We want a science toy for children of eight and up: a kit with a little one-wheeled robot that a spinning flywheel keeps upright on a single rail, plus the track it runs on. Parents buy it as a gift, and the child should see why it doesn't fall over. We plan on 50,000 kits a year. It's a cheap-to-middling toy, so every piece has to earn its place. The whole kit, cells included, should stay under 400 g for posting.

The robot should fit in a 95 mm cube and run at about 90 mm/s. It runs on AA cells (IEC R6, up to 14.5 x 50.5 mm), 3 V in all, draws no more than 2.4 W when running, and goes 1.5 hours on a set. Children will grab it, hold the wheel with the power on and let it topple, and none of that may break it. No finger may reach the flywheel. The cells must be shut in so that it takes a tool to get at them, and the screws mustn't get lost.

The laid-out track, with the robot running and everything movable at its worst position, has to fit on 800 x 850 mm of floor. I don't want a dull circle. The child should have to work the layout by hand to keep the robot going: choose its way in two places, and deal with a spot where two lines cross. One stretch should be set moving by the robot itself. Leave free ends so that we can sell more track later. The child builds it with one small screwdriver and plugs the rails together by hand. Anything that needs a press, heat or solder we do before packing.

---

## What keeps it up

The robot is a top standing on a rail. I estimate 215 g, with its centre of mass 36 mm above the rail and a radius of gyration of 27 mm. To stand, it needs a spin momentum of 2·√(m·g·h·I). With m·g·h = 0.215 × 9.81 × 0.036 = 0.076 N m and I = 0.215 × (0.036² + 0.027²) = 4.4 × 10⁻⁴ kg m², that is 0.0115 N m s.

Eight 11 mm steel balls weigh 5.5 g each and sit on a radius of 30.5 mm. They alone give 0.044 × 0.0305² = 41 kg mm². At 8,000 rpm (838 rad/s) that is 0.034 N m s, three times the need.

The other load cases are:
- **Ball at speed:** 0.0055 × 838² × 0.0305 = 118 N outward.
- **Held wheel:** the flywheel, with an estimated 0.057 N m s, stores ½ × 0.057 × 838 = 24 J, which would all go into the gears.
- **Climb:** 7° on the moving stretch takes 0.215 × 9.81 × sin 7° = 0.26 N at the tyre.

## Choices that set the layout

| Question | Taken | Alternative | Why it loses |
|---|---|---|---|
| Flywheel mass | Bought balls in two moulded shells | Solid ABS disc, same size | 45 g gives only 33 kg mm², and 9.5 mm of solid plastic cools slowly and sinks |
| Motor | Above the flywheel, in the neck and head | Below it | A 25 mm can; 10.6 mm is free between floor and wheel |
| Reduction | Four spur stages and a crown | One 60-tooth worm wheel | At module 0.5 its worm, and the flywheel with it, would stand over 15 mm to one side of the axle |
| Cells | Low, one on each side of the gears | Above the flywheel | 46 g raised about 32 mm lifts the centre of mass 7 mm |
| Crossing | Turntable | Bridge | 85 mm of rise at 7° needs about 690 mm on each side |
| Choosing the way | Three rails on a slide | One pivoting rail | A 22.5° kink at each end of the side route |

A fixed crossing would need gaps of about 7 mm for the flanges, and the 6.6 mm rolling radius would drop 1 mm into each.

## One motor for spin and travel

A 130 can motor turns the flywheel through a square dog that floats in the hub, so the shafts needn't be in line. Below, four stages of 30:12 and a crown of 18 pegs on the wheel's 28 teeth give 2.5⁴ × 28/18 = 60.8:1. The wheel turns at 132 rpm and the robot runs at 91 mm/s. Three equal compound gears stand on a rhombus behind the spindle, so the train ends on the spindle's own axis, over the wheel. One mould serves all three.

The climb asks 0.26 N × 6.6 mm / (60.8 × 0.6) = 0.05 mN m of the motor's rated 0.7 mN m. The rest is for the flywheel's air drag.

A clutch in the crown slips at about 30 mN m. Even with a friction coefficient of 1, the tyre's grip asks only 14 × 18/28 = 9 mN m there. At slip the teeth carry 30/7.5 = 4 N over 1.5 mm of shared width, or 4/(1.5 × 0.5 × 0.3) = 18 MPa, below the yield of acetal (about 65 MPa) and of moist PA6 (about 40 MPa).

## A spindle that gets twisted by hand

The whole flywheel carries an estimated 0.057 N m s. A child who tilts the robot at 5 rad/s puts 0.29 N m on the spindle. Its two bushes are 13.2 mm apart, so each takes 22 N. The 2 mm shank below the pinion sees about 22 × 8.5/0.785 = 238 MPa, reversed at every turn. That calls for case-hardened steel. The sharp shoulder above the pinion sees 22 × 11.1/1.045 = 234 MPa before its notch factor; its fatigue life, and the ABS hub's 4 mm grip on the spindle, have yet to be worked out. The foot stands on a 2 mm ball.

## The cage

Four equal guards close the belt between the two frames. Their eyes stack on the corner posts, and the four corner screws hold the stack. The widest opening to the flywheel is 1.1 mm.

A steel band lies round the flywheel, between lips on its two shells, and is there to keep the balls in if a shell cracks. An unloaded motor can reach 12,000 rpm, where each ball pulls with 118 × 2.25 = 266 N. Eight of them stretch the band with 266/(2 × sin 22.5°) = 348 N, and the broken shells add about 150 N. On 0.5 x 5.8 mm that is 498/2.9 = 172 MPa, and the band's own mass adds 18 MPa. Its weld, the softest place, yields at about 205 MPa. With 190 MPa, partly estimated, the band isn't shown to hold.

Behind the gears, a wall on the gear case stands between the two rear screws. Without it they could be touched there, through an opening of about 12 x 11 mm. The slots left beside the screws are under 4 mm wide.

## Track that needs attention

Rails are 4.6 mm wide, between flanges 6.4 mm apart. Curves have a radius of 135 mm and turn 45°. Nine straight and twelve curved rails plug onto 15 posts and four track units.

Each switch slide moves 18 mm either way for 94° of its knob. The turntable turns 90° for 123°. On the plain lap the robot crosses the turntable once along each line, and the child has 9 to 11 s between crossings to turn it. The turntable's detent stands 4 mm off the axis, so that both its notches miss the hollows under the rail's columns by 0.6 mm. On the axis, one notch would run into a hollow and hold on a short edge only.

The seesaw tips as the robot passes its pivot. Its rail is cored alike in both halves, so that it stays as tipped and the child can set it for either switch's straight way. Cored in one half only, it would be drawn back by an estimated 0.13 to 0.2 N mm, and one switch would have a single way that leads on.

## Pieces and how they are made

At 50,000 kits a year, moulding suits nearly everything. It asks for walls near 1.4 mm, draft on tall faces and hollow undersides.

| Pieces | Material | Process and what it asks |
|---|---|---|
| Frames, guards, flywheel shells, gear case, wheel halves, body, track | ABS | Injection moulding; side cores only at the lower frame, gear case, cell covers and head base |
| Motor pinion, compound gears, crown, dog, idler | Acetal (POM) | Injection moulding; gates kept clear of the meshes |
| Clutch gear | PA6 | Injection moulding; snaps over the crown's spring arms |
| Tyre | Rubber NR | Moulded; shallow groove strips off |
| Spindle | 16MnCr5 | Cold headed, knurled, case-hardened, ground on foot and journals |
| Contacts | Stainless spring steel 301 | Stamped and folded across the strip, tumbled, nickel plated |
| Flywheel band | Stainless spring steel 301 | Strip rolled to a ring, butt-welded by laser, sized; weld ground flush |

Bought parts are the motor, cells, balls, bronze bushes, pins, axle, PTFE washer, slide switch, fuse, inserts and screws.

## Leads

The cells are in series. A red and a black lead climb inside the rear arms to the motor. Two more join the bays through the switch. A resettable fuse lies on the motor's can.

## Who assembles what

Before packing we press the spindle, bushes, thrust ball, gear pins and dog, close the flywheel round its balls and inside its band, set the inserts, solder the leads, and fit the contacts and the two side pods with switch and grip. We also fit the flywheel in the lower frame, press on its pinion, and join wheel and fork.

The child adds the gears, crown and gear case, then the guards and upper frame. Next come motor, arms, chest and back, head, face, cells and covers. The switches and the turntable are screwed together, and the seesaw and the rails are plugged in. For service, one captive screw frees each cell cover, and one screw opens the head.

## Check against the brief

| Target | Verdict |
|---|---|
| 95 mm cube | Met: 84.2 x 84.8 x 84.9 mm |
| 800 x 850 mm of floor | Met: about 700 x 755 mm with slides at their ends and the robot overhanging |
| Under 400 g | Estimate 370 g; to be weighed |
| About 90 mm/s | 91 mm/s if the motor settles at 8,000 rpm; to be tested |
| 3 V from AA cells | Met: 2 × 1.5 V in series; bays 15 mm wide and 55.2 mm long take the largest cell |
| 2.4 W, 1.5 h | 3 V × 0.6 A = 1.8 W and 0.9 Ah, from an estimated current; to be tested |
| Stays upright | Threefold margin by calculation; to be tested |
| Child sees why it stands | Missed while it runs: opaque guards hide the flywheel; they must be moulded clear, and its smooth rim marked so that the child sees it spin up and slow down |
| Survives a held wheel and falls | Clutch sized for the first; both to be tested |
| No finger at the flywheel | Met: 1.1 mm |
| Cells shut in, screws kept | Met: a screw locks each cover, and its 2 mm thread can't drop through the 1.6 mm hole |
| One screwdriver, rails by hand | Met for the child's share by layout; the hand force of the plug fits is to be tested |
| Two places to choose the way | Met by layout until the robot has taken the seesaw: each switch has two ways that lead on, one to the turntable and one to the seesaw, whose near end the child first tips down. Only 0.03 N mm holds it there; to be tested |
| A crossing, a moving stretch, free ends | Met: turntable, seesaw tipped by the robot, two free switch exits |
| 50,000 a year at low cost | Moulding suits the volume; 45 moulds; low cost isn't shown until tooling and pieces are costed |

Trade-offs the buyer has yet to agree to, and hazards that must go before release:
- A robot that meets a switch, turntable or seesaw set against it falls off. So does one sent to a free exit before more track is added. If the buyer doesn't want such falls, open ends need stops.
- The seesaw takes the robot only from the end that is down; the other end stands about 22 mm up. It also sends the robot round the lap the other way, where both switches only merge, so the child must lift the robot off and turn it round to choose again. If that won't do, the layout needs a reversing loop. About 2.7 g of rail standing 9 mm over the pivot holds the seesaw as tipped with only 0.0027 × 9.81 × 9 × sin 7° = 0.03 N mm, so friction and jolts there need testing.
- The fuse trips at 1.8 A when cold, but a stalled motor draws about 1.6 A. It relies on the can's heat to trip: 3 V × 1.6 A = 4.8 W warms 17 g of motor, at 0.45 J/g K, by 0.6 K/s, so within two minutes it passes 60 °C, where the fuse trips at 1.2 A. That is to be tested, and so is whether the fuse holds 0.6 A on a can warm from running and passes the flywheel's run-up. At 60 °C it holds only about 0.9 × 1.2/1.8 = 0.6 A, so if the can runs that warm, the fuse needs another place or rating.
- An unloaded motor can reach 12,000 rpm, where the ball force is 2.25 times higher. The shells need a burst test, and so does the band round a cracked shell: its sum leaves out the bending where a ball presses on it. That must be worked out first, and the band thickened if it yields.
- Most press fits are 0.08 mm tight, so the socket core pins must be fitted when the moulds are tried.

The fuse's test and the burst test both hold up the release.

design.py (build123d, millimetres) builds the pieces and their assembly, and ends with product, the parts list, where each made piece names the folder of its shop programs. Its other words: bodies: what moves as one, the first standing still; joins: how the copies of a body hold; joints: a tree, each at 0 in the pose drawn; flexible: thin and springy; stops: copies that meet at the end of a range; couples: gears, screws, belts and cables; followers: pushed along until they touch; cables: drawn only; order: each copy with the way it comes from, and how far; show: about six seconds of the product at work; limbs: a latch, tab or flap that bends as part of its piece; yearly: how many are made in a year; spec: the ratings, loads, sizes and flows of such a product; drives: what moves each axis; balances: it walks, flies, swims or balances. Part 1 of 3:

FILE: design.py
"""A one-wheeled robot that a flywheel keeps upright on a monorail, with its track."""
from math import acos, asin, atan2, cos, degrees, hypot, pi, radians, sin, sqrt, tan

from build123d import *


CUT = Mode.SUBTRACT
KEEP = Mode.INTERSECT
SIDES = (-1, 1)

# Moulding and fits
WALL = 1.4
DRAFT = 1.0
LOW_DRAFT = 0.6  # tall walls, ribs and cores
RELIEF = 20.0  # sides of low, raised details
LAND = 3.0  # a face as low as this needs no draft
GRIP = 0.08  # a peg crushes its socket's flats so far; the core pins are fitted at the tool's trial, and then repeat within 0.03
PLAY = 0.2  # running and slip fits, on the diameter
GAP = 0.1  # between pieces that only pass or cover each other
LEAD = 0.3  # lead-in chamfers
PEG_D, PILLAR_D = 2.4, 3.6  # socket of the common peg, and the pillar under it
PRESSURE = 20.0  # of all gear teeth
PIN_D = 2.0  # ISO 2338 pins and the motor's shaft
PIN_SEAT = PIN_D - GRIP  # across the flats of a socket that is pressed on such a pin

# Tapping screws 2.2 x 6.5
SCREW_D, SCREW_L, SCREW_HEAD, SCREW_HEAD_H = 2.2, 6.5, 4.2, 1.8
PILOT_D, CLEAR_D, WELL_D, BOSS_D = 1.7, 2.4, 4.8, 5.0
FLANGE_D, FLANGE_H = 6.6, 0.5  # the track's screws have a captive flange

# The cell covers' captive screws, M2 x 6 with a neck, and their heat-set inserts
LOCK_D, LOCK_PITCH, LOCK_L, LOCK_THREAD_L, LOCK_NECK_D, LOCK_HEAD, LOCK_HEAD_H = 2.0, 0.4, 6.0, 2.4, 1.4, 4.0, 1.6
INSERT_D, INSERT_L, INSERT_BOSS_D = 3.0, 3.0, 5.6

# The robot's sizes count from the wheel's axle; it faces -y.
# Frames and guards
FRAME_R = 39.7
FRAME_LOW, FRAME_TOP = 20.5, 40.5
MID_Z = (FRAME_LOW + FRAME_TOP) / 2
BAND = 5.0  # each of the four layers of a corner post
FLOOR_Z = 22.7  # underside of the lower frame's floor
FLOOR_TOP = FLOOR_Z + WALL
UPPER_RIM_Z = 36.0
CORNER, CORNER_D, SPIGOT_D = 32.0, 7.6, 4.6
CORNER_R = hypot(CORNER, CORNER)
CORNERS = [(i * CORNER, j * CORNER) for i in SIDES for j in SIDES]
SPIGOT_TOP, CORNER_SEAT_Z = 36.5, 38.0  # the spigots enter the upper frame
GUARD_IN, GUARD_OUT, GUARD_RIB = 40.0, 41.5, 42.1
GUARD_H, GUARD_WAIST, GUARD_RIB_H, GUARD_DRAFT, GUARD_RIB_DRAFT = 17.2, 8.8, 1.6, 1.6, 12.0
GUARD_NOTCH, GUARD_NOTCH_R = (13.8, 15.6), 1.2  # half widths at the waist and at the edge
MARK_X, MARK_Y, MARK_L, MARK_W = 11.0, 34.5, 2.4, 1.2  # two dimples beside each chest
FLOOR_BOSS_H, RIB_T = 1.1, 1.2  # on the floor

# Motor: 130 can, 3 V
MOTOR_D, MOTOR_FLATS, MOTOR_L, MOTOR_CAP = 20.1, 15.1, 25.0, 5.0
MOTOR_BOSS, MOTOR_BOSS_H, MOTOR_SHAFT_L = 6.1, 1.6, 9.0
MOTOR_TAG_X, MOTOR_TAG_H, MOTOR_TAG_T = 6.6, 3.0, 0.4
MOTOR_TOP = FRAME_TOP + MOTOR_L
MOTOR_TAG_Z = MOTOR_TOP + 0.6 * MOTOR_TAG_H
MOTOR_RPM = 8000  # where the motor meets the flywheel's windage and the wheel's load
MOTOR_RATED, EFFICIENCY = 0.0007, 0.6  # N m, and what five meshes pass on

# Fuse; it lies on a flat of the motor's can, whose heat lowers its trip current
FUSE_D, FUSE_T, FUSE_PITCH, FUSE_WIRE = 7.0, 3.0, 5.1, 0.5
FUSE_DROP, FUSE_SHORT = 10.2, 4.5
FUSE_REACH = (MOTOR_FLATS + FUSE_T) / 2
FUSE_X = MOTOR_TAG_X - (MOTOR_TAG_T + FUSE_WIRE + FUSE_PITCH) / 2

# Neck and shoulders of the upper frame
DECK_Z, DECK_X, DECK_FOOT_X, DECK_Y = 50.0, 25.0, 36.0, 8.0
DECK_RIB_W, DECK_RIB_H, DECK_RIB_X = 2.4, 0.7, 20.0  # the middle rib starts beside the head
NECK_TOP, THROAT_Y = 53.5, -10.0  # a round rib before the neck
HEAD_SCREW_X = 15.4  # on the flat of the head's floor

# Flywheel
FLY_R, FLY_H, FLY_PLATE = 37.5, 9.5, 2.0
FLY_EDGE_R = 0.8
FLY_BAND_T, FLY_BAND_H = 0.5, 6.0  # the steel band, and the room for it between the shells' lips
BALL_D, BALLS, BALL_R, BALL_WINDOW = 11.0, 8, 30.5, 8.8
BALL_CUP_D = 13.4  # takes a ball's 120 N at speed
SPOKE_IN, SPOKE_OUT, SPOKE_W = 9.0, 21.0, 3.0
FLY_HUB_D, FLY_HUB_UP = 9.0, 7.8  # one hub, on the lower half
FLY_SCREWS, FLY_SCREW_R = BALLS, 32.0  # one on each side of every ball, which wedges the halves apart at speed
FLY_SEAT, FLY_BOSS_END = 3.4, 2.0  # depths under the joint
FLY_CUP_D, FLY_CUP_H, FLY_SKIN = 7.2, 1.0, 1.0
FLY_SCREW_TURN = 180 / BALLS
FLY_LOW = MID_Z - FLY_H / 2

# The spindle runs in two bushes and stands on a ball; the motor turns it by a square dog that floats in the hub
SPINDLE_Z, SPINDLE_TOP, PINION_SEAT_D, JOURNAL_D, COLLAR_D, COLLAR_H = 10.2, 30.8, 2.2, 3.0, 5.0, 1.0
BUSH_D, BUSH_L, BUSH_Z, BUSH_PLAY, BUSH_LIP_D = 6.0, 2.0, 23.4, 0.03, 5.0
FOOT_BUSH_D, THRUST_BALL_D = 4.0, 2.0
HUB_SEAT_D, BALL_SEAT_D = JOURNAL_D - 0.05, THRUST_BALL_D - 0.03  # round seats, which a full grip would craze
DOG_W, DOG_H, DOG_R, DOG_ROOM = 4.2, 5.0, 0.5, 4.9

# Gear train: four stages of 30 : 12 stand on a rhombus behind the spindle
MODULE, WHEEL_TEETH, PINION_TEETH, SHIFT = 0.5, 30, 12, 0.15
ADDENDUM = 1.1  # long teeth stay in mesh when play and scatter part the centres by 0.3
STAGE, STAGE_RATIO = MODULE * (WHEEL_TEETH + PINION_TEETH) / 2, WHEEL_TEETH / PINION_TEETH
SPREAD = 36.0  # half the rhombus's angle at the spindle; the green wheel's tips clear the yellow pinion's by 0.7
GEAR_H, PINION_H, GEAR_HUB_D, GEAR_HUB_L = 1.6, 2.3, 3.8, 1.4
GEAR_PINS = {  # x, y and the pinion's underside
    "yellow": (STAGE * sin(radians(SPREAD)), STAGE * cos(radians(SPREAD)), 18.3),
    "pink": (0, 2 * STAGE * cos(radians(SPREAD)), 16.1),
    "green": (-STAGE * sin(radians(SPREAD)), STAGE * cos(radians(SPREAD)), 13.9),
}
GEAR_PIN_Z = {"yellow": 12.2, "pink": 11.2, "green": 11.2}
GEAR_PIN_L, GEAR_BOSS_D, END_PLAY = 12.0, 4.2, 0.2
GATE_AT, GATE_D, GATE_WELL_D, GATE_WELL_H = 4.2, 1.0, 3.0, 0.5  # a gear's gate breaks off below its face
MOTOR_PINION_Z, MOTOR_PINION_H, MOTOR_PINION_FACE = 19.9, 2.4, 2.1  # its seat's length, and its teeth's width
THRUST_RING_D, THRUST_PLAY = 4.4, 0.4  # on that pinion, under the upper bush
WASHER_D, WASHER_BORE, WASHER_T = 5.0, 2.2, 0.3  # between the crown's hub and that pinion
CROWN_Z, CROWN_DISC_D, CROWN_DISC_H, CROWN_HUB_D = 12.6, 16.6, 0.9, 4.0
CROWN_R, CROWN_PEGS, CROWN_PEG_H, CROWN_PEG_ROOT, CROWN_PEG_TIP = 7.5, 18, 1.9, 1.5, 0.5
CROWN_TOP = MOTOR_PINION_Z - END_PLAY - WASHER_T

# Slip clutch: three spring arms of the crown click in the last spur gear, so that a held wheel strips no teeth
CLUTCH_Z, CLUTCH_H, CLUTCH_LIP_H = CROWN_Z + CROWN_DISC_H, 1.9, 0.6
CLUTCH_BORE, CLUTCH_NOTCHES, CLUTCH_CATCH, CLUTCH_SLOT_D = 10.6, 15, 0.35, 11.8
CLUTCH_ARMS, CLUTCH_ARM_D, CLUTCH_ARM_T, CLUTCH_ARM_ARC, CLUTCH_SPOKE_W = 3, 9.8, 0.9, 97.0, 1.2
NOSE_AT, NOSE_LAND, NOSE_DRIVE, NOSE_BACK = 84.0, 0.2, 45.0, 20.0  # degrees from the spoke, and the slopes of its flanks
BACKING_R, BACKING_L, BACKING_TURN = 6.1, 3.0, -20.0  # a rib of the frame over the clutch gear's rim, inside its gate and beside the pegs in mesh
CLUTCH_SLIP = 0.03  # N m at the crown: three times what the tyre's grip asks, a quarter of what the teeth bear

# Wheel; its sizes count along the axle
RIM_MODULE, RIM_TEETH = 0.8, 28
RIM_R = RIM_MODULE * (RIM_TEETH / 2 + 1)
RIM_ROOT_R = RIM_MODULE * (RIM_TEETH / 2 - 1.25)
RIM_TIP_R = 11.7  # short tips let the entering peg pass
TYRE_R, TYRE_BORE, TYRE_W, TYRE_GROOVE, TYRE_GROOVE_W, TYRE_BEVEL = 7.0, 8.0, 6.2, 0.4, 4.4, 0.5
TYRE_BED_D = 8.4  # stretches the tyre by 5%
ROLL_R = TYRE_R - TYRE_GROOVE
THROAT, FLARE = 3.2, 4.2  # the flanges' inner faces at the tyre and at the rim
RIM_TEETH_FROM, RIM_TEETH_TO, WHEEL_END, WHEEL_HUB_END = 5.5, 8.5, 9.4, 9.6
RIM_RECESS_R = 8.6
FLANGE_R, FLANGE_OUT = 9.5, 5.6
WHEEL_HUB_D, WHEEL_SPIGOT_D, WHEEL_SPIGOT_L = 4.6, 5.0, 2.8
AXLE_L, KNURL_L, KNURL_H, KNURL_RIBS = 24.0, 2.4, 0.045, 12

# Gear case
CASE_Z, CASE_FRONT, CASE_REAR = 10.2, -21.0, 29.0
CASE_TOP = CASE_Z + WALL
CHEEK_IN, CHEEK_OUT, CHEEK_TIP_R, CHEEK_KNEE_Z = 9.7, 11.5, 3.2, 7.2
UPRIGHT_X, UPRIGHT_DEPTH, BAR_BACK, BAR_R = 7.2, 8.0, 1.2, 1.3
BRIDGE_W, BRIDGE_L, BRIDGE_Z = 4.8, 22.0, 7.3
BRIDGE_BEVEL = (1.6, 0.6)  # across and up; clears the lips of the stretched tyre
RIM_SLOT_Y = 7.4
CASE_SCREWS = [(i * x, y) for x, y in ((6.4, -16.2), (8.5, 25.5)) for i in SIDES]
CASE_WALL_X = 6.6  # half the wall behind the gears, which ends beside the rear screws' bosses
TOE_X, TOE_Z, TOE_L = 14.3, 3.6, 7.0  # the block beside the right cheek
SCREEN_Y = -20.0  # the frame's wall above it

# Cell bays for IEC R6 (AA), 14.5 x 50.5 at most
CELL_D, CELL_L, CELL_X, CELL_Z = 14.3, 50.3, 23.5, 15.2
BAY_W, BAY_END, BAY_Z = 15.0, 27.6, 10.5
BAY_OUT = CELL_X + BAY_W / 2 + WALL
BAY_SLOT = 3.0  # takes the arm's tongue and the lead
GROOVE, GROOVE_REACH = 0.9, 2.0  # holds the contact
MINUS_STOP, PLUS_STOP = 1.9, 3.65  # from the bay's ends to the ribs that stop the cell's can
PIP_WAY, PIP_RIB = 6.2, 1.1  # passes the plus pip, 5.5 at most, and keeps a minus end off the contact
SIGN_Y, SIGN_L, SIGN_W = 18.0, 6.0, 1.2  # plus and minus in the bay's roof
LEAD_SLOT_Y, SWITCH_SLOT_Y = (-24.5, -20.5), (-8.0, 0.8)
GUSSET_X, GUSSET_FOOT_X, GUSSET_KNEE_Z = 37.6, 34.4, 13.6  # beside a pod
COVER_Z, COVER_EDGE_R, COVER_TAB_W, COVER_TAB_H, COVER_LIP_H = 6.5, 2.6, 8.0, 1.3, 1.1
COVER_SCREW_X, COVER_SCREW_Y, COVER_EAR_D, COVER_SEAT_Z = 34.8, 14.6, 7.2, 7.0
COVER_SLIDE, HOOK_X, HOOK_W, HOOK_BARB, HOOK_H = 1.2, (-6.3, 4.7), 3.0, 1.0, 1.6  # a hook at each corner
CONTACT_T, CONTACT_W, CONTACT_H, FOLD_W, FOLD_R = 0.15, 14.4, 9.2, 10.0, 0.6
CONTACT_Z = BAY_Z + FOLD_R + CONTACT_T  # only the round fold faces the bay's mouth
TONGUE_W, TONGUE_TAPER, TONGUE_TIP = 5.4, (0.4, 2.6), 1.2
TONGUE_ANGLE, TONGUE_BACK, TONGUE_FREE = 11.0, 50.0, 11.0  # free: it stands so much further out than it sits
BARB = [(7.2, 5.6), (7.7, 5.9), (7.2, 7.4)]  # bites into the bay's side
CONTACT_SHOULDER, CONTACT_CORNER_R, LEAD_HOLE_D, LEAD_HOLE_IN = 0.5, 1.0, 1.5, 1.1

# On-off switch, 3 A, under the left guard
SWITCH_L, SWITCH_W, SWITCH_H, SWITCH_PITCH, SWITCH_PIN_L = 12.7, 6.9, 8.0, 4.7, 2.5
LEVER_L, LEVER_W, LEVER_H, SWITCH_TRAVEL, LEVER_ROOM = 4.0, 3.0, 4.0, 4.0, 1.0
LEVER_SLOT = (LEVER_W + LEVER_ROOM, LEVER_L + SWITCH_TRAVEL + LEVER_ROOM)
SWITCH_X, SWITCH_Z = 36.1, 11.8
POD_OUT, POD_Y, POD_PEG_X, POD_PEG_Y, POD_PEG_Z = 41.3, 11.6, 35.6, 9.0, 17.7
POD_Z, POD_EDGE_R = BAY_Z + GAP, 0.8
SLIDER_L, SLIDER_IN, SLIDER_OUT, SLIDER_H, SLIDER_R = 14.0, 33.7, 41.4, 4.2, 1.6
SCOOP_D, SCOOP_DEPTH = 9.0, 1.6  # for the finger
SLIDER_CORE, SLIDER_CORE_AT = (4.8, 2.2), (37.3, 4.6)

# Arms; their sizes count across, up, and outward from the robot's middle
ARM_X, ARM_W, ARM_LOW, ARM_WALL = 23.0, 9.4, 9.3, 1.3
SHOULDER_Z, SHOULDER_END = 42.6, 24.9
ARM_HIGH = SHOULDER_Z + ARM_W / 2
ARM_FACE, ARM_BACK = 42.4, 38.0
ARM_KNEE, ARM_ELBOW, ARM_KNEE_ANGLE, ARM_ELBOW_ANGLE = 19.0, 41.7, 45.0, 50.0
ARM_PANEL_W, ARM_PANEL_LOW, ARM_PANEL_HIGH, ARM_PANEL_H, ARM_BEVEL = 4.2, 12.6, 44.2, 0.4, 20.0
FOOT_W, FOOT_LOW, FOOT_R, FOOT_H, FOOT_TAPER = 17.2, 8.6, 4.6, 5.2, 38.0
FOOT_BACK = BAY_END + WALL + GAP
ARM_LUG_W, ARM_LUG_L, ARM_LUG_H = 4.0, 1.4, 1.2
ARM_TONGUE = (14.2, 15.6)
SPUR_W, SPUR_T = 6.0, 1.1  # under the foot, behind the cell cover's lip

# Chest and back
CHEST_FRONT, CHEST_REAR, CHEST_X, CHEST_TOP, CHEST_BROW_Z = 31.8, 13.5, 19.5, 52.0, 49.8
CHEST_SLOPE, CHEST_BROW_SLOPE, CHEST_SWEEP, CHEST_CORNER_SWEEP, CHEST_CORNER_SLOPE = 35.0, 55.0, 13.0, 50.0, 10.0
CHEST_PANEL_X, CHEST_FACET_X, CHEST_SIDE_Z = 7.7, 12.8, 48.8
CHEST_STEP, CHEST_HOLLOW = 0.4, 1.2  # the middle panel stands proud, and the top is sunk under the chin
DUCT_Y, DUCT_TOP = (16.6, 22.5), 45.6  # the lead's way from the shoulder to the neck
SADDLE_R, SADDLE_FRONT, SADDLE_REAR, CUFF_R, CUFF_L = 6.2, 28.2, 15.0, 5.8, 0.8
EAR_X, EAR_Y, EAR_D, EAR_H, EAR_PEG_D = 32.0, 19.5, 6.2, 3.0, 3.0
LOOP_W, LOOP_FRONT, LOOP_H, LOOP_R = 9.0, 37.6, 1.6, 1.0
TAB_W, TAB_T, TAB_Y, TAB_H, TAB_R = 5.4, 1.6, 35.0, 3.6, 0.6
CHEST_LUG_X, CHEST_LUG_Y, CHEST_LUG_W, CHEST_LUG_L, CHEST_LUG_H = 11.0, 18.0, 5.0, 6.0, 1.0
BADGE_W, BADGE_H, BADGE_T, BADGE_R, BADGE_UP = 14.4, 8.8, 1.2, 1.2, 6.2
BADGE_BUTTON, BADGE_BUTTON_D, BADGE_BUTTON_H, BADGE_PILL_H = (2.8, 0.0), 6.0, 0.6, 0.4
BADGE_VENTS, BADGE_PILL, BADGE_SLOT = [(-3.8, 2.3), (-3.8, -0.1)], (-3.8, -2.6), (3.8, 1.2)
BADGE_PEG = 3.2  # square, behind the button

# Head
HEAD_W, HEAD_FRONT, HEAD_REAR, HEAD_JOINT, HEAD_TOP = 42.6, -14.5, 17.6, 61.8, 70.2
HEAD_EDGE_R, HEAD_REAR_R, BROW_W, BROW_H = 3.6, 5.0, 2.6, 0.5
HEAD_PAD_Y, HEAD_PAD_H, HEAD_PAD_T = (-6.0, 7.5), 3.0, 0.8
HEAD_PEGS = [(i * 16.0, y) for y in (-8.0, 11.0) for i in SIDES]
HEAD_LEAD_X, HEAD_LEAD_Y = 6.6, 11.2
HATCH_W, HATCH_FRONT, HATCH_REAR, HATCH_R = 22.0, -4.0, 15.4, 1.0
CAP_W, CAP_FRONT, CAP_REAR, CAP_TOP = 27.4, -7.2, 16.6, 72.8
CAP_EDGE = 1.0  # the thinnest front edge that fills
CAP_CREST_Y, CAP_REAR_Z, CAP_R = 9.0, 72.2, 1.5
CAP_SCREW_Y = 11.6
CAP_SEAT_Z, CAP_PAD_X, CAP_PAD_L, CAP_PAD_W = 64.0, 9.0, 4.0, 2.0
FACE_W, FACE_H, FACE_SKIRT, FACE_DEPTH, FACE_PLATE = 41.2, 16.0, 1.2, 5.2, 2.8
VISOR_W, VISOR_H, VISOR_RIM, VISOR_STEP = 32.8, 13.2, 0.7, 0.3
FACE_PEG_X, FACE_PEG_Z, FACE_PEG_L = 12.0, 58.6, 3.0
EYE_X, EYE_D, EYE_BORE, EYE_H, EYE_SUNK, EYE_PIP = 9.7, 10.2, 7.6, 2.0, 1.6, 1.4
EYE_SOCKET_D, EYE_EDGE_R = 11.2, 0.5
EYE_RIBS, EYE_RIB_ARC = 3, 60.0
EYE_PIP_X = EYE_BORE / 2 - EYE_PIP / 3

# Rails; the track's sizes count from the floor
RAIL_L = 90.0
CURVE_R, CURVE_ANGLE = 1.5 * RAIL_L, 45.0
CURVE_L = CURVE_R * radians(CURVE_ANGLE)
RAIL_TOP, RAIL_W, RAIL_SKIRT_Z, KEEL_W, KEEL_Z = 26.0, 4.6, 22.7, 3.6, 21.2
RAIL_AXIS_Z = RAIL_TOP - RAIL_W / 2
RAIL_CORE_W, RAIL_CORE_Z = 1.4, 24.1
SEAT_Z, SEAT_W, SEAT_FROM, SEAT_TO = 20.4, 4.2, 0.7, 6.4
RAIL_PEG_AT, RAIL_PEG_D, RAIL_PEG_H = 4.2, 2.0, 2.8
RAIL_NUB_D, RAIL_NUB_H = 1.4, 1.0
SWING_GAP = 0.3  # at each end of a rail that moves
SEAT_R, RAIL_END_WALL, STUB_L = 0.5, 2.0, 12.0

# Posts and bases
POST_FOOT_D, POST_FOOT_H, LIP, LIP_H = 14.2, 4.0, 0.6, 0.8
BLADE_T, COLUMN_D, BLADE_CORE, DIVIDER_T = 4.2, 4.8, 1.7, 1.0
LOBE_W, LOBE_L, LOBE_Z, LOBE_CHAMFER = 5.2, 11.4, 14.4, 0.8
EXIT_LOBE = (7.4, 14.0, 12.0)  # the same three on a switch's side exits
BUTTRESS_AT, BUTTRESS_D = 7.0, 6.6
LEDGE_D, LEDGE_RAMP = 4.3, 50.0
BASE_Z, BASE_W = 5.0, 14.2
RIDE_Z = BASE_Z + GAP  # underside of what slides or turns on a base
PIVOT_D = 4.8
FINGER_L, FINGER_W, FINGER_SLIT, PIP_R, PIP_H, PIP_BACK = 13.0, 3.0, 1.0, 1.3, 0.7, 1.5  # detents

# Three-way switch; its sizes count from the entry, along +y
THROW = 18.0
LEG_Y = (36.0, 54.0)
LEG_D, LEG_Z, LEG_PEG_H, SOCKET_D, SOCKET_Z, SOCKET_R = 4.4, 19.4, 2.8, 7.2, 13.2, 0.7
SLIDE_T = 3.0
SLIDE_Y, SLIDE_X = (31.0, 59.0), (27.0, 35.0)  # front and rear edge, and their half lengths
SLIDE_HEEL_Y, SLIDE_NECK_X, SLIDE_R, RACK_END_R = 51.0, 33.0, 4.0, 9.0
RACK_MODULE, RACK_Y, RACK_FROM, RACK_END = 1.0, 44.5, 44.0, 88.0
RACK_GAPS, RACK_BACKLASH = 7, 0.12  # gaps to each side of the knob
GUIDES = [(0.0, 45.0), (56.0, 52.0)]
KNOB_TEETH = 22
KNOB_AT = (66.0, RACK_Y - RACK_MODULE * KNOB_TEETH / 2)
KNOB_PAD_D = 19.0
WING_X, WING_Y = -65.0, (33.0, 55.0)
SPAR_X, SPAR_Y, SPAR_R = 72.0, (41.5, 57.0), 4.0
KNOB_NECK_X = (60.0, 69.0)
REST_RIM_W, REST_RIM_H = 1.5, 1.0  # round a finger rest
BAR_Y, BAR_X = (88.0, 101.0), 40.0
WINDOW, WINDOW_X, WINDOW_PITCH = (5.0, 1.8), 12.0, 5.2  # four in the bar
SPINE_WINDOW, SPAR_WINDOW = (-2.0, 63.6), (41.0, 44.2)  # a tee behind the slide, and one more beside the rack
EXIT_PAD_D, EXIT_TAIL_W = 14.8, 7.2
EXIT_TAIL = 11.0  # a side exit's blade runs on under the switch rail
SLIDE_PIP = (-9.0, 39.5)

# Knob and its pinion
KNOB_D, KNOB_Z, KNOB_SKIRT, KNOB_DECK, KNOB_BEVEL = 27.0, 10.2, 2.8, 14.4, 0.8
KNOB_SECTOR = (-16.4, 196.4)  # the pinion has teeth only where it meshes
FIN_T, FIN_R, FIN_TOP, FIN_DRAFT, FIN_EDGE_R, FIN_BLEND_R = 6.6, 13.0, 25.0, 3.0, 0.6, 3.0
KNOB_PEG_X, KNOB_PEG_H = 7.6, 2.6
PINION_FLANGE_D, PINION_HUB_D, PINION_RING_D = 26.6, 8.0, 16.8

# Turntable; its sizes count from its middle
DISC_TEETH, IDLER_TEETH = 30, 14
DISC_R = RACK_MODULE * (DISC_TEETH / 2 + 1)
DISC_SECTOR, DISC_RIM_D, DISC_RIM_H, DISC_RECESS_R = (22.0, 148.0), 27.0, 1.6, 14.0
DRIVE_WAY, STOP_WAY, STOP_HALF, STOP_T, STOP_Z = 130.0, -45.0, 12.0, 2.5, 9.0
IDLER_AT = RACK_MODULE * (DISC_TEETH + IDLER_TEETH) / 2
TABLE_KNOB_AT = IDLER_AT + RACK_MODULE * (IDLER_TEETH + KNOB_TEETH) / 2
TABLE_HUB_R, TABLE_ARM_W, TABLE_PAD_AT, TABLE_PAD_D, TABLE_WEB = 18.0, 11.6, 39.5, 22.0, 35.0
TABLE_RIB_W, TABLE_BORDER, TABLE_POCKET = 5.0, 2.0, 3.0
TABLE_LEG = (LEG_Y[1] - LEG_Y[0]) / 2
TABLE_PIP, TABLE_PIP_ROOM = (4.0, -10.0), 0.7  # off the axis, so that both notches miss the columns' hollows; they are longer for it
TABLE_TURN, TABLE_KNOB_PHASE = 90.0, 2.5  # the knob stands so many teeth from its sector's middle

# Seesaw; its sizes count from its middle
SEESAW_L, SEESAW_TILT, PIVOT_Z, SEESAW_RISE = 178.0, 7.0, 25.5, 11.3
STAND_PEG_Y, STAND_WINDOW, STAND_WINDOW_AT = 5.0, (1.6, 2.8), (4.4, 11.5)
SEESAW_NUB_Y = 59.0
SEESAW_CORE_Z = 24.7
ANVIL_W, ANVIL_L = 2.8, 3.0  # the rail's end drops onto it
STAND_IN, STAND_OUT, STAND_L, STAND_R = 9.0, 12.2, 18.6, 1.0
STAND_SHOULDER_Z, STAND_TOP, STAND_TOP_L, STAND_DECK, STAND_DECK_L = 21.0, 30.0, 8.0, 2.4, 16.2
STAND_BLOCK_X, STAND_BLOCK_Z = 4.6, 17.0  # a hollow block braces each cheek
ROCKER_BOSS = (12.0, 16.0)
ROCKER_L, ROCKER_T, ROCKER_LOW, ROCKER_BEAM, ROCKER_R, TRUNNION_D = 26.0, 4.0, 3.4, 6.0, 0.8, 4.0

ROBOT_Y, ROBOT_LEAN, ROBOT_SLEW = 111.5, 10.0, 13.0
RUN_END = 170.0  # the straight run, from the switch's entry to just short of the seesaw

# Leads of 26 AWG, and their way
LEAD_D, LEAD_BEND = 0.9, 4.0
RISER_Y, SHOULDER_LEAD_Z = 38.6, 43.4  # inside a rear arm
LOW_LEAD, HIGH_LEAD_X, CROSS_Y, CROSS_Z = (29.7, 20.7), 28.9, -29.9, 21.9  # over the left cell, and before the right bay
LOW_TURN = (27.9, -25.0, 21.3)  # between that cell's edge and the frame's rim


# Sketches and common features


def polar(r, angle):
    return r * cos(radians(angle)), r * sin(radians(angle))


def disc(d, x=0.0, y=0.0):
    with BuildSketch() as sketch:
        with Locations((x, y)):
            Circle(d / 2)
    return sketch.sketch


def rect(x0, x1, y0, y1, r=0.0):
    with BuildSketch() as sketch:
        with Locations(((x0 + x1) / 2, (y0 + y1) / 2)):
            if r:
                RectangleRounded(abs(x1 - x0), abs(y1 - y0), r)
            else:
                Rectangle(abs(x1 - x0), abs(y1 - y0))
    return sketch.sketch


def pad(w, h, x=0.0, y=0.0, r=0.0):
    return rect(x - w / 2, x + w / 2, y - h / 2, y + h / 2, r)


def slot(a, b, w):
    """Round-ended, between the centres a and b."""
    dx, dy = b[0] - a[0], b[1] - a[1]
    with BuildSketch() as sketch:
        with Locations((a[0] + dx / 2, a[1] + dy / 2)):
            SlotCenterToCenter(hypot(dx, dy), w, rotation=degrees(atan2(dy, dx)))
    return sketch.sketch


def pill(length, w, x=0.0, y=0.0):
    return slot((x - (length - w) / 2, y), (x + (length - w) / 2, y), w)


def outline(*points):
    turning = sum(a[0] * b[1] - b[0] * a[1] for a, b in zip(points, points[1:] + points[:1]))
    with BuildSketch() as sketch:
        Polygon(*(points if turning > 0 else points[::-1]), align=None)
    return sketch.sketch


def sector(r, start, end):
    """A wedge that reaches past the radius r."""
    return outline((0, 0), *[polar(1.5 * r, start + (end - start) * k / 4) for k in range(5)])


def can(grow):
    """Section of the 130 motor."""
    return disc(MOTOR_D + 2 * grow) & pad(2 * MOTOR_D, MOTOR_FLATS + 2 * grow)


def hexagon(flats, x=0.0, y=0.0):
    with BuildSketch() as sketch:
        with Locations((x, y)):
            RegularPolygon(flats / 2, 6, major_radius=False, rotation=30)
    return sketch.sketch


def involute(module, teeth, shift=0.0, backlash=0.1, turn=0.0, addendum=1.0):
    """Spur gear with a tooth at the angle turn; backlash in modules, off each tooth."""
    pressure = radians(PRESSURE)
    pitch = module * teeth / 2
    base, tip, root = pitch * cos(pressure), pitch + module * (addendum + shift), pitch - module * (addendum + 0.25 - shift)

    def half(r):
        roll = acos(min(base / r, 1))
        return degrees((pi / 2 + 2 * shift * tan(pressure) - backlash) / teeth + tan(pressure) - pressure - tan(roll) + roll)

    flank = (root, (max(base, root) + tip) / 2 - 0.15 * module, tip)
    with BuildSketch() as sketch:
        with BuildLine():
            for k in range(teeth):
                at, on = turn + 360 * k / teeth, turn + 360 * (k + 1) / teeth
                ThreePointArc(*[polar(r, at - half(r)) for r in flank])
                Line(polar(tip, at - half(tip)), polar(tip, at + half(tip)))
                ThreePointArc(*[polar(r, at + half(r)) for r in flank[::-1]])
                Line(polar(root, at + half(root)), polar(root, on - half(root)))
        make_face()
    return sketch.sketch


def tapered(sketch, z0, z1, angle=DRAFT):
    """The sketch drawn from z0 to z1, narrowing toward z1."""
    solids = extrude(Pos(0, 0, z0) * sketch, z1 - z0, dir=(0, 0, 1), mode=Mode.PRIVATE).solids()
    neutral = Plane((0, 0, z0), z_dir=(0, 0, z1 - z0))
    if angle:
        solids = [s.draft([f for f in s.faces() if abs(f.normal_at().Z) < 0.5], neutral, angle) for s in solids]
    return Part(solids)


def rise(sketch, z0, z1, angle=None, mode=Mode.ADD):
    """A wall, boss or pocket with its root or mouth at z0; it takes draft if it is higher than a land."""
    if angle is None:
        angle = 0 if abs(z1 - z0) <= LAND + 0.01 else DRAFT if abs(z1 - z0) < 8 else LOW_DRAFT
    add(tapered(sketch, z0, z1, angle), mode=mode)


def turned(*points, mode=Mode.ADD):
    """A profile of (radius, z) revolved about z."""
    add(revolve(Plane.XZ * outline(*points), Axis.Z, mode=Mode.PRIVATE), mode=mode)


def peg(d, z0, z1):
    """A straight peg for a socket of d, with a lead-in at its tip z1."""
    r, back = (d + GRIP) / 2, LEAD if z1 < z0 else -LEAD
    turned((0, z0), (r, z0), (r, z1 + back), (r - LEAD, z1), (0, z1))


def bore(d, z0, z1, lead=LEAD, straight=LAND):
    """A hole with a lead-in at its mouth z0; it is straight so far, and has draft beyond."""
    r, way, rest = d / 2, 1 if z1 > z0 else -1, abs(z1 - z0) - straight
    beyond = [(r, z0 + way * straight), (r - rest * tan(radians(DRAFT)), z1)] if rest > 0.5 else [(r, z1)]
    turned((0, z0), (r + lead, z0), (r, z0 + way * lead), *beyond, (0, z1), mode=CUT)


def socket(d, z0, z1):
    """Six-sided, so that a round peg crushes its flats and doesn't split it; the mouth z0 has a lead-in."""
    r, way = d / 2, 1 if z1 > z0 else -1
    rise(hexagon(d), z0, z1, 0, CUT)
    turned((0, z0), (r + LEAD, z0), (r - GAP, z0 + way * (LEAD + GAP)), (0, z0 + way * (LEAD + GAP)), mode=CUT)


def pilot(z0, z1):
    """For a tapping screw, from its mouth z0."""
    r, way = PILOT_D / 2 + 0.04, 1 if z1 > z0 else -1
    turned((0, z0), (r + LEAD, z0), (r, z0 + way * LEAD), (r - abs(z1 - z0) * tan(radians(LOW_DRAFT)), z1), (0, z1), mode=CUT)


def seat(d, z0, z1, lead=LEAD):
    """A straight hole in which a pin runs."""
    bore(d, z0, z1, lead, abs(z1 - z0))


def flared(d, z0, z1):
    """A long hole for a pin: true to size at z0, and opening by its draft to a lead-in at z1."""
    r, back = d / 2 + abs(z1 - z0) * tan(radians(LOW_DRAFT)), LEAD / 2 if z1 < z0 else -LEAD / 2
    turned((0, z0), (d / 2, z0), (r, z1 + back), (r + LEAD / 2, z1), (0, z1), mode=CUT)


def across(sketch, plane, half):
    """The sketch on that plane, drawn out to both sides."""
    return extrude(plane * sketch, half, both=True, mode=Mode.PRIVATE)


def trim(origin, normal):
    """Takes off all that lies beyond a plane."""
    split(bisect_by=Plane(origin, z_dir=normal), keep=Keep.BOTTOM)


# The robot's frames


def corner_eye():
    """A corner post's section, with its web toward the frame."""
    return Rot(0, 0, 45) * (disc(CORNER_D, CORNER_R) + rect(FRAME_R - WALL, CORNER_R, -CORNER_D / 2, CORNER_D / 2))


def corner_cores(z0, z1):
    """Hollows the four webs from the face that the guards hide."""
    with PolarLocations(0, len(CORNERS), 45):
        rise(rect(FRAME_R, CORNER_R - WELL_D / 2 - WALL, -WELL_D / 2, WELL_D / 2, 2 * LEAD), z0, z1, mode=CUT)


def frame_outline():
    return disc(2 * FRAME_R) + [Rot(0, 0, 90 * k) * corner_eye() for k in range(4)]


def bay_walls():
    """Section of the left cell bay, whose plus end is at the rear, with its ribs and the boss for the cover's screw."""
    walls = pad(BAY_W + 2 * WALL, 2 * (BAY_END + WALL), r=WALL) - pad(BAY_W, 2 * BAY_END)
    plus = BAY_END - PLUS_STOP
    for i in SIDES:
        side, edge = i * BAY_W / 2, i * (BAY_W / 2 - GROOVE_REACH)
        walls += [rect(side, edge, GROOVE - BAY_END, MINUS_STOP - BAY_END), rect(side, edge, plus, BAY_END - GROOVE)]
        walls += rect(side, i * PIP_WAY / 2, plus, plus + PIP_RIB)
    boss = disc(INSERT_BOSS_D, COVER_SCREW_X) + rect(BAY_OUT - GAP, COVER_SCREW_X, -INSERT_BOSS_D / 2, INSERT_BOSS_D / 2)
    return Pos(CELL_X, 0) * walls + Pos(0, COVER_SCREW_Y) * boss - pad(BAY_SLOT, 3 * BAY_END, ARM_X)


def hook(x, play=0.0, slide=0.0):
    """End view of a cover's hook, with a lead-in under its barb; with play and slide, of its notch in the bay's end."""
    ledge, top = BAY_Z + HOOK_H + GAP - play, BAY_Z + 2 * HOOK_H + GAP + play
    neck, back, tip = x - play, x + HOOK_W + slide + play, x - play - HOOK_BARB
    barb = [(tip, ledge)] if play else [(tip, ledge + PLAY), (tip + PLAY, ledge)]
    return outline((neck, BAY_Z), (back, BAY_Z), (back, top), (tip, top), *barb, (neck, ledge))


def hook_notches():
    left = [hook(CELL_X + x, GAP, COVER_SLIDE) for x in HOOK_X]
    return left + [mirror(notch, Plane.YZ, mode=Mode.PRIVATE) for notch in left]


def bay_end(j):
    """The plane of a bay's end wall, looking outward."""
    return Plane((0, j * (BAY_END - GAP), 0), (-j, 0, 0), (0, j, 0))


def gusset():
    """The web between the left bay and the frame's rim, before the pod."""
    profile = outline((BAY_OUT - WALL / 2, FLOOR_Z), (GUSSET_X, FLOOR_Z), (GUSSET_X - WALL / 2, GUSSET_KNEE_Z),
                      (GUSSET_FOOT_X, BAY_Z), (BAY_OUT - WALL / 2, BAY_Z))
    return across(profile, Plane.XZ, FRAME_R) & tapered(rect(0, FRAME_R, -POD_Y - PLAY - WALL, -POD_Y - PLAY), FLOOR_Z, BAY_Z, LOW_DRAFT)


def make_lower_frame():
    recess, inner = disc(2 * (FRAME_R - WALL)), CELL_X - BAY_W / 2
    left = bay_walls() - [rect(BAY_OUT - 2 * WALL, BAY_OUT + WALL, *SWITCH_SLOT_Y), rect(inner - 2 * WALL, inner + GAP, *LEAD_SLOT_Y)]
    right = Rot(0, 0, 180) * bay_walls() + rect(GAP - inner, -CHEEK_OUT - PLAY, SCREEN_Y, SCREEN_Y + WALL)
    signs = [pad(SIGN_L, SIGN_W, CELL_X, j * SIGN_Y) for j in SIDES]
    signs[1] += pad(SIGN_W, SIGN_L, CELL_X, SIGN_Y)
    with BuildPart() as frame:
        rise(frame_outline(), FRAME_LOW, FRAME_LOW + BAND)
        rise(recess, FRAME_LOW + BAND, FLOOR_TOP, mode=CUT)
        corner_cores(FRAME_LOW + BAND, FRAME_LOW + WALL)
        rise(recess - left - right, FRAME_LOW, FLOOR_Z, mode=CUT)
        for bay in (left, right):
            rise(bay, FRAME_LOW, BAY_Z)
        for notch in [bay_end(j) * notch for j in SIDES for notch in hook_notches()]:
            extrude(notch, 2 * WALL, dir=(0, notch.center().Y, 0), mode=CUT)
        with PolarLocations(0, len(SIDES)):
            add(gusset())
            for sign in signs:
                rise(sign, FLOOR_Z, FLOOR_Z + LEAD, mode=CUT)
            with Locations((COVER_SCREW_X, COVER_SCREW_Y)):
                bore(INSERT_D, BAY_Z, BAY_Z + INSERT_L, PLAY)
                rise(disc(CLEAR_D), BAY_Z + INSERT_L, FRAME_LOW, DRAFT, CUT)
            with Locations(*[(POD_PEG_X, j * POD_PEG_Y) for j in SIDES]):
                rise(disc(PILLAR_D), FLOOR_Z, FRAME_LOW)
                peg(PEG_D, FRAME_LOW, POD_PEG_Z)
        with Locations(*CORNERS):  # spigots that thread the guards' eyes and locate the upper frame
            rise(disc(SPIGOT_D), FRAME_LOW + BAND, SPIGOT_TOP)
            pilot(SPIGOT_TOP, FRAME_LOW + BAND)
            rise(disc(WELL_D), FRAME_LOW, FLOOR_TOP, mode=CUT)
        rise(disc(BUSH_D + 2 * WALL + LEAD), FLOOR_TOP, FLOOR_TOP + FLOOR_BOSS_H)  # the bush stands on a lip
        socket(BUSH_D - GRIP, FLOOR_TOP + FLOOR_BOSS_H, BUSH_Z)
        rise(disc(BUSH_LIP_D), BUSH_Z, FLOOR_Z, mode=CUT)
        for name, (x, y, z) in GEAR_PINS.items():
            boss_end, pin_top = z + PINION_H + GEAR_H + END_PLAY, GEAR_PIN_Z[name] + GEAR_PIN_L
            with Locations((x, y)):
                rise(disc(GEAR_BOSS_D), FLOOR_Z, boss_end)
                if pin_top > FLOOR_TOP:
                    rise(disc(GEAR_BOSS_D), FLOOR_TOP, FLOOR_TOP + FLOOR_BOSS_H)
                socket(PIN_SEAT, boss_end, pin_top)
        backing = Rot(0, 0, BACKING_TURN) * pad(RIB_T, BACKING_L, BACKING_R)
        rise(backing, FLOOR_Z, CLUTCH_Z + CLUTCH_H + END_PLAY, LOW_DRAFT)  # keeps the crown in mesh when the wheel is held
        with Locations(*CASE_SCREWS):
            rise(disc(BOSS_D), FLOOR_Z, CASE_TOP)
            pilot(CASE_TOP, FLOOR_Z)
        keeper = rect(BAY_OUT - GAP, FRAME_R - WALL + LEAD, (SWITCH_PITCH - RIB_T) / 2, (SWITCH_PITCH + RIB_T) / 2)
        rise(keeper, FLOOR_Z, FRAME_LOW)
        rise(keeper, FRAME_LOW, SWITCH_Z + SWITCH_H)  # holds the switch down
    return frame.part


def shoulders(inset, y0, y1):
    """The raised deck that carries the neck, with its two slopes."""
    slope = atan2(DECK_Z - FRAME_TOP, DECK_FOOT_X - DECK_X)
    top, low = DECK_Z - inset, FRAME_TOP - WALL
    x_top, x_low = [DECK_FOOT_X - inset / sin(slope) - (z - FRAME_TOP) / tan(slope) for z in (top, low)]
    profile = outline((-x_low, low), (x_low, low), (x_top, top), (-x_top, top))
    return across(profile, Plane.XZ, FRAME_R) & tapered(rect(-CORNER_R, CORNER_R, y0, y1), low, NECK_TOP)

def make_upper_frame():
    ceiling, deck, tab_top = FRAME_TOP - WALL, DECK_Y - LEAD, FRAME_TOP + TAB_H
    with BuildPart() as frame:
        rise(frame_outline(), UPPER_RIM_Z, FRAME_TOP)
        rise(frame_outline() - disc(2 * FRAME_R), UPPER_RIM_Z, FRAME_TOP - BAND)
        rise(disc(2 * (FRAME_R - WALL)), UPPER_RIM_Z, ceiling, mode=CUT)
        corner_cores(FRAME_TOP - BAND, ceiling)
        add(shoulders(0, -deck, deck))
        for j in SIDES:
            add(shoulders(-DECK_RIB_H, j * DECK_Y, j * (DECK_Y - DECK_RIB_W)))
        beside_head = [rect(i * DECK_RIB_X, i * CORNER_R, -DECK_Y, DECK_Y) for i in SIDES]
        for side in beside_head:
            add(shoulders(-DECK_RIB_H, -DECK_RIB_W / 2, DECK_RIB_W / 2) & tapered(side, ceiling, NECK_TOP))
        add(shoulders(WALL, WALL - deck, deck - WALL) - tapered(can(WALL + PLAY), DECK_Z, ceiling, LOW_DRAFT), mode=CUT)
        rise(can(WALL + PLAY), FRAME_TOP, NECK_TOP, LOW_DRAFT)
        rise(disc(BOSS_D, 0, THROAT_Y), FRAME_TOP, NECK_TOP)
        rise(disc(BOSS_D - 2 * WALL, 0, THROAT_Y - LEAD), ceiling, NECK_TOP - WALL, mode=CUT)
        rise(can(PLAY + GAP / 2), NECK_TOP, FRAME_TOP, mode=CUT)  # takes the 130 can
        bore(MOTOR_BOSS + GAP, FRAME_TOP, ceiling)
        with Locations(*[(i * HEAD_SCREW_X, 0) for i in SIDES]):
            rise(disc(BOSS_D), DECK_Z, NECK_TOP)
            rise(disc(BOSS_D), DECK_Z - WALL, DECK_Z - LAND)
            pilot(NECK_TOP, DECK_Z - LAND)
        with Locations(*CORNERS):
            rise(disc(WELL_D), FRAME_TOP, CORNER_SEAT_Z, mode=CUT)
            bore(CLEAR_D, CORNER_SEAT_Z, SPIGOT_TOP)
            bore(SPIGOT_D - GAP, FRAME_TOP - BAND, SPIGOT_TOP)  # 0.1 over the drafted spigot's tip
        with Locations(*[(i * EAR_X, j * EAR_Y) for i in SIDES for j in SIDES]):
            peg(EAR_PEG_D, FRAME_TOP, FRAME_TOP + EAR_H)
        with Locations(*[(0, j * TAB_Y) for j in SIDES]):
            rise(pad(TAB_W, TAB_T), FRAME_TOP, tab_top)
        fillet([e for e in frame.edges().filter_by(Axis.X) if abs(e.center().Z - tab_top) < GAP / 10], TAB_R)
        with GridLocations(2 * MARK_X, 2 * MARK_Y, 2, 2):
            rise(Rot(0, 0, 90) * pill(MARK_L, MARK_W), FRAME_TOP, FRAME_TOP - LEAD, mode=CUT)
    return frame.part


def guard_notch(k):
    """The round-cornered cut-out in a guard's upper (k = 1) or lower edge."""
    (waist, edge), floor, top = GUARD_NOTCH, k * GUARD_WAIST / 2, k * GUARD_H / 2
    side = [(waist, floor), (edge, top), (edge + LAND, top), (edge + LAND, k * GUARD_H)]
    with BuildSketch() as notch:
        add(outline(*side, *[(-x, z) for x, z in side[::-1]]))
        fillet([v for v in notch.vertices() if abs(v.X) < edge + GAP], GUARD_NOTCH_R)
    return notch.sketch


def make_guard():
    """A quarter of the belt round the flywheel; turned over, it is a side guard."""
    stop = (CORNER_D / 2 + PLAY) * sqrt(2)
    quarter = Pos(0, -stop) * outline((0, 0), (-2 * FRAME_R, -2 * FRAME_R), (2 * FRAME_R, -2 * FRAME_R))
    inside = disc(2 * GUARD_IN)
    wall = (disc(2 * GUARD_OUT) - inside) & quarter
    eyes = [Rot(0, 0, turn) * corner_eye() for turn in (180, 270)]
    belt = (disc(2 * GUARD_OUT) & sector(GUARD_OUT, 225, 315)) + eyes - inside
    with BuildPart() as guard:
        rise(belt, 0, -BAND, GUARD_DRAFT)
        for k in SIDES:
            rise(wall, 0, k * GUARD_H / 2, GUARD_DRAFT)
            rise((disc(2 * GUARD_RIB) - disc(GUARD_IN + GUARD_OUT)) & quarter, 0, k * GUARD_RIB_H / 2, GUARD_RIB_DRAFT)
        for k in SIDES:
            add(across(guard_notch(k), Plane.XZ, CORNER_R), mode=CUT)
        with Locations(*[(i * CORNER, -CORNER) for i in SIDES]):
            rise(disc(SPIGOT_D + PLAY + GAP), -BAND, 0, DRAFT, CUT)
    return guard.part


# Flywheel: z = 0 at the joint of its halves


def flywheel_half(k):
    """The shell that both halves share; k is 1 for the upper, -1 for the lower."""
    face, inner, lip = k * FLY_H / 2, k * (FLY_H / 2 - FLY_PLATE), k * FLY_BAND_H / 2
    rise(disc(2 * (FLY_R + FLY_BAND_T)), lip, face)  # keeps the band on
    fillet(faces().sort_by(Axis.Z)[-(k > 0)].edges(), FLY_EDGE_R)
    rise(disc(2 * FLY_R), lip, 0)
    rise(disc(2 * (FLY_R - WALL)), 0, inner, mode=CUT)
    wedge = Pos(SPOKE_W / 2 / sin(pi / BALLS), 0) * sector(SPOKE_OUT, -180 / BALLS, 180 / BALLS)
    window = (disc(2 * SPOKE_OUT) - disc(2 * SPOKE_IN)) & wedge
    with PolarLocations(0, BALLS):
        rise(window, face, inner, mode=CUT)
    with PolarLocations(BALL_R, BALLS):
        rise(disc(BALL_CUP_D), inner, 0)
        bore(BALL_WINDOW, face, inner, 2 * LEAD)
        Sphere((BALL_D + PLAY) / 2, mode=CUT)


def make_flywheel_top():
    with BuildPart() as half:
        flywheel_half(1)
        socket(FLY_HUB_D, FLY_H / 2 - FLY_PLATE, FLY_H / 2)  # centres this half on the hub
        with PolarLocations(FLY_SCREW_R, FLY_SCREWS, FLY_SCREW_TURN):
            rise(disc(BOSS_D), FLY_H / 2 - FLY_PLATE, -FLY_BOSS_END)
            pilot(-FLY_BOSS_END, FLY_H / 2 - FLY_SKIN)
    return half.part


def make_flywheel_bottom():
    inner, floor = FLY_H / 2 - FLY_PLATE, SPINDLE_TOP - MID_Z + PLAY
    mouth, funnel = DOG_ROOM / 2, FLY_HUB_UP - 3 * LEAD - GAP
    cup = disc(FLY_CUP_D) + rect(0, FLY_R - WALL / 2 - FLY_SCREW_R, -FLY_CUP_D / 2, FLY_CUP_D / 2)
    with BuildPart() as half:
        flywheel_half(-1)
        rise(disc(FLY_HUB_D + 2 * PLAY), -inner, inner - PLAY)
        peg(FLY_HUB_D, inner - PLAY, FLY_H / 2 + LEAD)
        rise(disc(FLY_HUB_D + GRIP - 2 * LEAD), FLY_H / 2 + LEAD, FLY_HUB_UP, DRAFT)
        rise(pad(DOG_ROOM, DOG_ROOM, r=DOG_R + GAP), FLY_HUB_UP, floor, LOW_DRAFT, CUT)
        turned((0, FLY_HUB_UP), (mouth + 3 * LEAD, FLY_HUB_UP), (mouth - GAP, funnel), (0, funnel), mode=CUT)
        rise(disc(COLLAR_D + PLAY), -FLY_H / 2, COLLAR_H - FLY_H / 2, mode=CUT)
        seat(HUB_SEAT_D, COLLAR_H - FLY_H / 2, floor)
        with PolarLocations(FLY_SCREW_R, FLY_SCREWS, FLY_SCREW_TURN):  # cups that clock the upper half, joined to the rim
            rise(cup, -inner, FLY_CUP_H - FLY_BOSS_END)
            bore(BOSS_D, FLY_CUP_H - FLY_BOSS_END, -FLY_BOSS_END, LEAD / 2)
            rise(disc(WELL_D), -FLY_H / 2, -FLY_SEAT, mode=CUT)
            rise(disc(CLEAR_D), -FLY_SEAT, -FLY_BOSS_END, mode=CUT)
    return half.part


def make_flywheel_band():
    """Lies between the shells' lips, and keeps the balls in if a shell cracks."""
    hole, half = 2 * FLY_R + PLAY, FLY_BAND_H / 2 - GAP
    with BuildPart() as band:
        rise(disc(hole + 2 * FLY_BAND_T) - disc(hole), -half, half, 0)
    return band.part


def spindle_profile(stock=0.0):
    """Radius and height from the foot up, with stock on the foot and on the two journals."""
    foot, seat_r, shank, collar = PIN_D / 2 + stock, PINION_SEAT_D / 2, JOURNAL_D / 2, COLLAR_D / 2
    tip, shoulder, back = SPINDLE_Z - stock, MOTOR_PINION_Z + MOTOR_PINION_H, FLY_LOW + COLLAR_H
    return [
        (0, tip), (foot - PLAY, tip), (foot, tip + LEAD), (foot, MOTOR_PINION_Z - PLAY), (seat_r, MOTOR_PINION_Z), (seat_r, shoulder),
        (shank + stock - GAP, shoulder), (shank + stock, shoulder + LEAD), (shank + stock, FLY_LOW), (collar, FLY_LOW), (collar, back),
        (shank, back), (shank, SPINDLE_TOP - LEAD), (shank - PLAY, SPINDLE_TOP), (0, SPINDLE_TOP),
    ]


def make_spindle():
    """Knurled for the pinion and for the hub, which both go on to a shoulder. In a fall its collar lands on the upper bush."""
    with BuildPart() as spindle:
        turned(*spindle_profile())
    return spindle.part


def make_dog():
    """It goes on flush with the end of the motor's shaft, and passes only torque to the flywheel."""
    with BuildPart() as dog:
        rise(pad(DOG_W, DOG_W, r=DOG_R), DOG_H, 0, LOW_DRAFT)
        chamfer(dog.faces().sort_by(Axis.Z)[0].edges(), LEAD)
        socket(PIN_SEAT, DOG_H, 0)
    return dog.part


# Gears and wheel


def small_teeth():
    return involute(MODULE, PINION_TEETH, SHIFT, addendum=ADDENDUM)


def large_teeth():
    return involute(MODULE, WHEEL_TEETH, -SHIFT, turn=180 / WHEEL_TEETH, addendum=ADDENDUM)


def make_motor_pinion():
    """When the robot is held upside down, the flywheel hangs by this pinion's ring on the oiled face of the upper bush."""
    top = BUSH_Z - THRUST_PLAY - MOTOR_PINION_Z
    with BuildPart() as pinion:
        rise(small_teeth(), 0, MOTOR_PINION_FACE)
        rise(disc(THRUST_RING_D), MOTOR_PINION_FACE, top)
        rise(disc(JOURNAL_D + GAP), top, MOTOR_PINION_H, mode=CUT)
        seat(PINION_SEAT_D - GRIP, MOTOR_PINION_H, 0, GAP)
    return pinion.part


def make_compound_gear():
    top = PINION_H + GEAR_H
    with BuildPart() as gear:
        rise(small_teeth(), 0, PINION_H)
        rise(large_teeth(), PINION_H, top)
        rise(disc(GEAR_HUB_D), 0, -GEAR_HUB_L)
        seat(PIN_D + PLAY, top, -GEAR_HUB_L, LEAD / 2)
        rise(disc(GATE_WELL_D, GATE_AT), top, top - GATE_WELL_H, mode=CUT)
        rise(disc(GATE_D, GATE_AT), top - GATE_WELL_H, top - GAP)
    return gear.part


def nose(grow=0.0):
    """A clutch arm's nose on the +x axis, or its notch; the gear drives clockwise, against the steep flank."""
    tip, depth = CLUTCH_BORE / 2 + CLUTCH_CATCH + grow, CLUTCH_CATCH + grow + GAP / 2
    land = degrees(NOSE_LAND / 2 / tip)
    steep, gentle = [land + degrees(depth / tan(radians(slope)) / tip) for slope in (NOSE_DRIVE, NOSE_BACK)]
    heel = CLUTCH_ARM_D / 2 - LEAD
    corners = [(heel, steep), (tip - depth, steep), (tip, land), (tip, -land), (tip - depth, -gentle), (heel, -gentle)]
    return outline(*[polar(*corner) for corner in corners])


def make_crown_gear():
    """Runs loose on the spindle; the pegs under it drive the wheel's rim, and the clutch gear snaps on over its noses."""
    top, foot, tips = CLUTCH_Z + CLUTCH_H, SPINDLE_Z + BUSH_L + GAP, CROWN_Z - CROWN_PEG_H
    spoke = rect(0, CROWN_R, -CLUTCH_SPOKE_W / 2, CLUTCH_SPOKE_W / 2)
    arm = (disc(CLUTCH_ARM_D) - disc(CLUTCH_ARM_D - 2 * CLUTCH_ARM_T)) & sector(CROWN_R, -CLUTCH_ARM_ARC, 0)
    rim = disc(CROWN_DISC_D) & rect(-CROWN_DISC_D, CROWN_DISC_D, GAP - CROWN_DISC_D / 2, CROWN_DISC_D)  # a flat takes the gate
    with BuildPart() as gear:
        rise(rim - disc(CLUTCH_SLOT_D), CROWN_Z, CLUTCH_Z)
        with PolarLocations(CROWN_R, CROWN_PEGS):
            turned((0, CROWN_Z), (CROWN_PEG_ROOT / 2, CROWN_Z), (CROWN_PEG_TIP / 2, tips), (0, tips))
        rise(disc(CROWN_HUB_D), CROWN_Z, foot)
        rise(disc(CROWN_HUB_D), CROWN_Z, CROWN_TOP, LOW_DRAFT)
        with PolarLocations(0, CLUTCH_ARMS):
            rise(spoke, CROWN_Z, CLUTCH_Z)
            rise((spoke & disc(CLUTCH_BORE - PLAY)) + arm, CROWN_Z, top)
            rise(Rot(0, 0, -NOSE_AT) * nose(), CLUTCH_Z + CLUTCH_LIP_H + GAP, top)
        seat(PIN_D + PLAY, foot, CROWN_TOP, LEAD / 2)
    return gear.part


def make_clutch_gear():
    with BuildPart() as gear:
        rise(large_teeth(), 0, CLUTCH_H)
        seat(CLUTCH_BORE, 0, CLUTCH_H, CLUTCH_CATCH)
        with PolarLocations(0, CLUTCH_NOTCHES, -NOSE_AT):
            rise(nose(GAP / 2), CLUTCH_H, CLUTCH_LIP_H, mode=CUT)
    return gear.part


def make_wheel_rim():
    """The toothed half of the wheel, with the tyre's seat. The gaps between its teeth are open on the inner side"""
    bed, hollow = TYRE_BED_D / 2, WHEEL_SPIGOT_L - THROAT + PLAY
    with BuildPart() as wheel:
        turned((0, -THROAT), (bed - LEAD, -THROAT), (bed, LEAD - THROAT), (bed + GAP, THROAT), (TYRE_R, THROAT),
               (FLANGE_R, FLARE), (RIM_ROOT_R - GAP, RIM_TEETH_FROM), (0, RIM_TEETH_FROM))
        rise(involute(RIM_MODULE, RIM_TEETH, backlash=0.35, turn=180 / RIM_TEETH) & disc(2 * RIM_TIP_R), RIM_TEETH_FROM, RIM_TEETH_TO)
        rise(disc(2 * RIM_R + GAP), RIM_TEETH_TO, WHEEL_END)
        rise(disc(2 * RIM_RECESS_R) - disc(WHEEL_HUB_D), WHEEL_END, RIM_TEETH_FROM + GAP, mode=CUT)
        socket(WHEEL_SPIGOT_D, -THROAT, hollow)
        flared(PIN_D + PLAY, WHEEL_END, hollow)
    return wheel.part


def make_wheel_flange():
    with BuildPart() as wheel:
        turned((0, -THROAT), (TYRE_R, -THROAT), (FLANGE_R, -FLARE), (FLANGE_R, LEAD - FLANGE_OUT), (FLANGE_R - LEAD, -FLANGE_OUT), (0, -FLANGE_OUT))
        rise(disc(WHEEL_HUB_D), -FLANGE_OUT, -WHEEL_HUB_END)
        peg(WHEEL_SPIGOT_D, -THROAT, WHEEL_SPIGOT_L - THROAT)
        flared(PIN_D + PLAY, -WHEEL_HUB_END, WHEEL_SPIGOT_L - THROAT)
    return wheel.part


def make_tyre():
    half, lobe, edge = TYRE_W / 2, TYRE_GROOVE_W / 2, TYRE_R - TYRE_BEVEL
    with BuildPart() as tyre:
        with BuildSketch(Plane.XZ):
            with BuildLine():
                Polyline((TYRE_R, lobe), (edge, half), (TYRE_BORE / 2, half), (TYRE_BORE / 2, -half), (edge, -half), (TYRE_R, -lobe))
                ThreePointArc((TYRE_R, -lobe), (ROLL_R, 0), (TYRE_R, lobe))
            make_face()
        revolve(axis=Axis.Z)
    return tyre.part
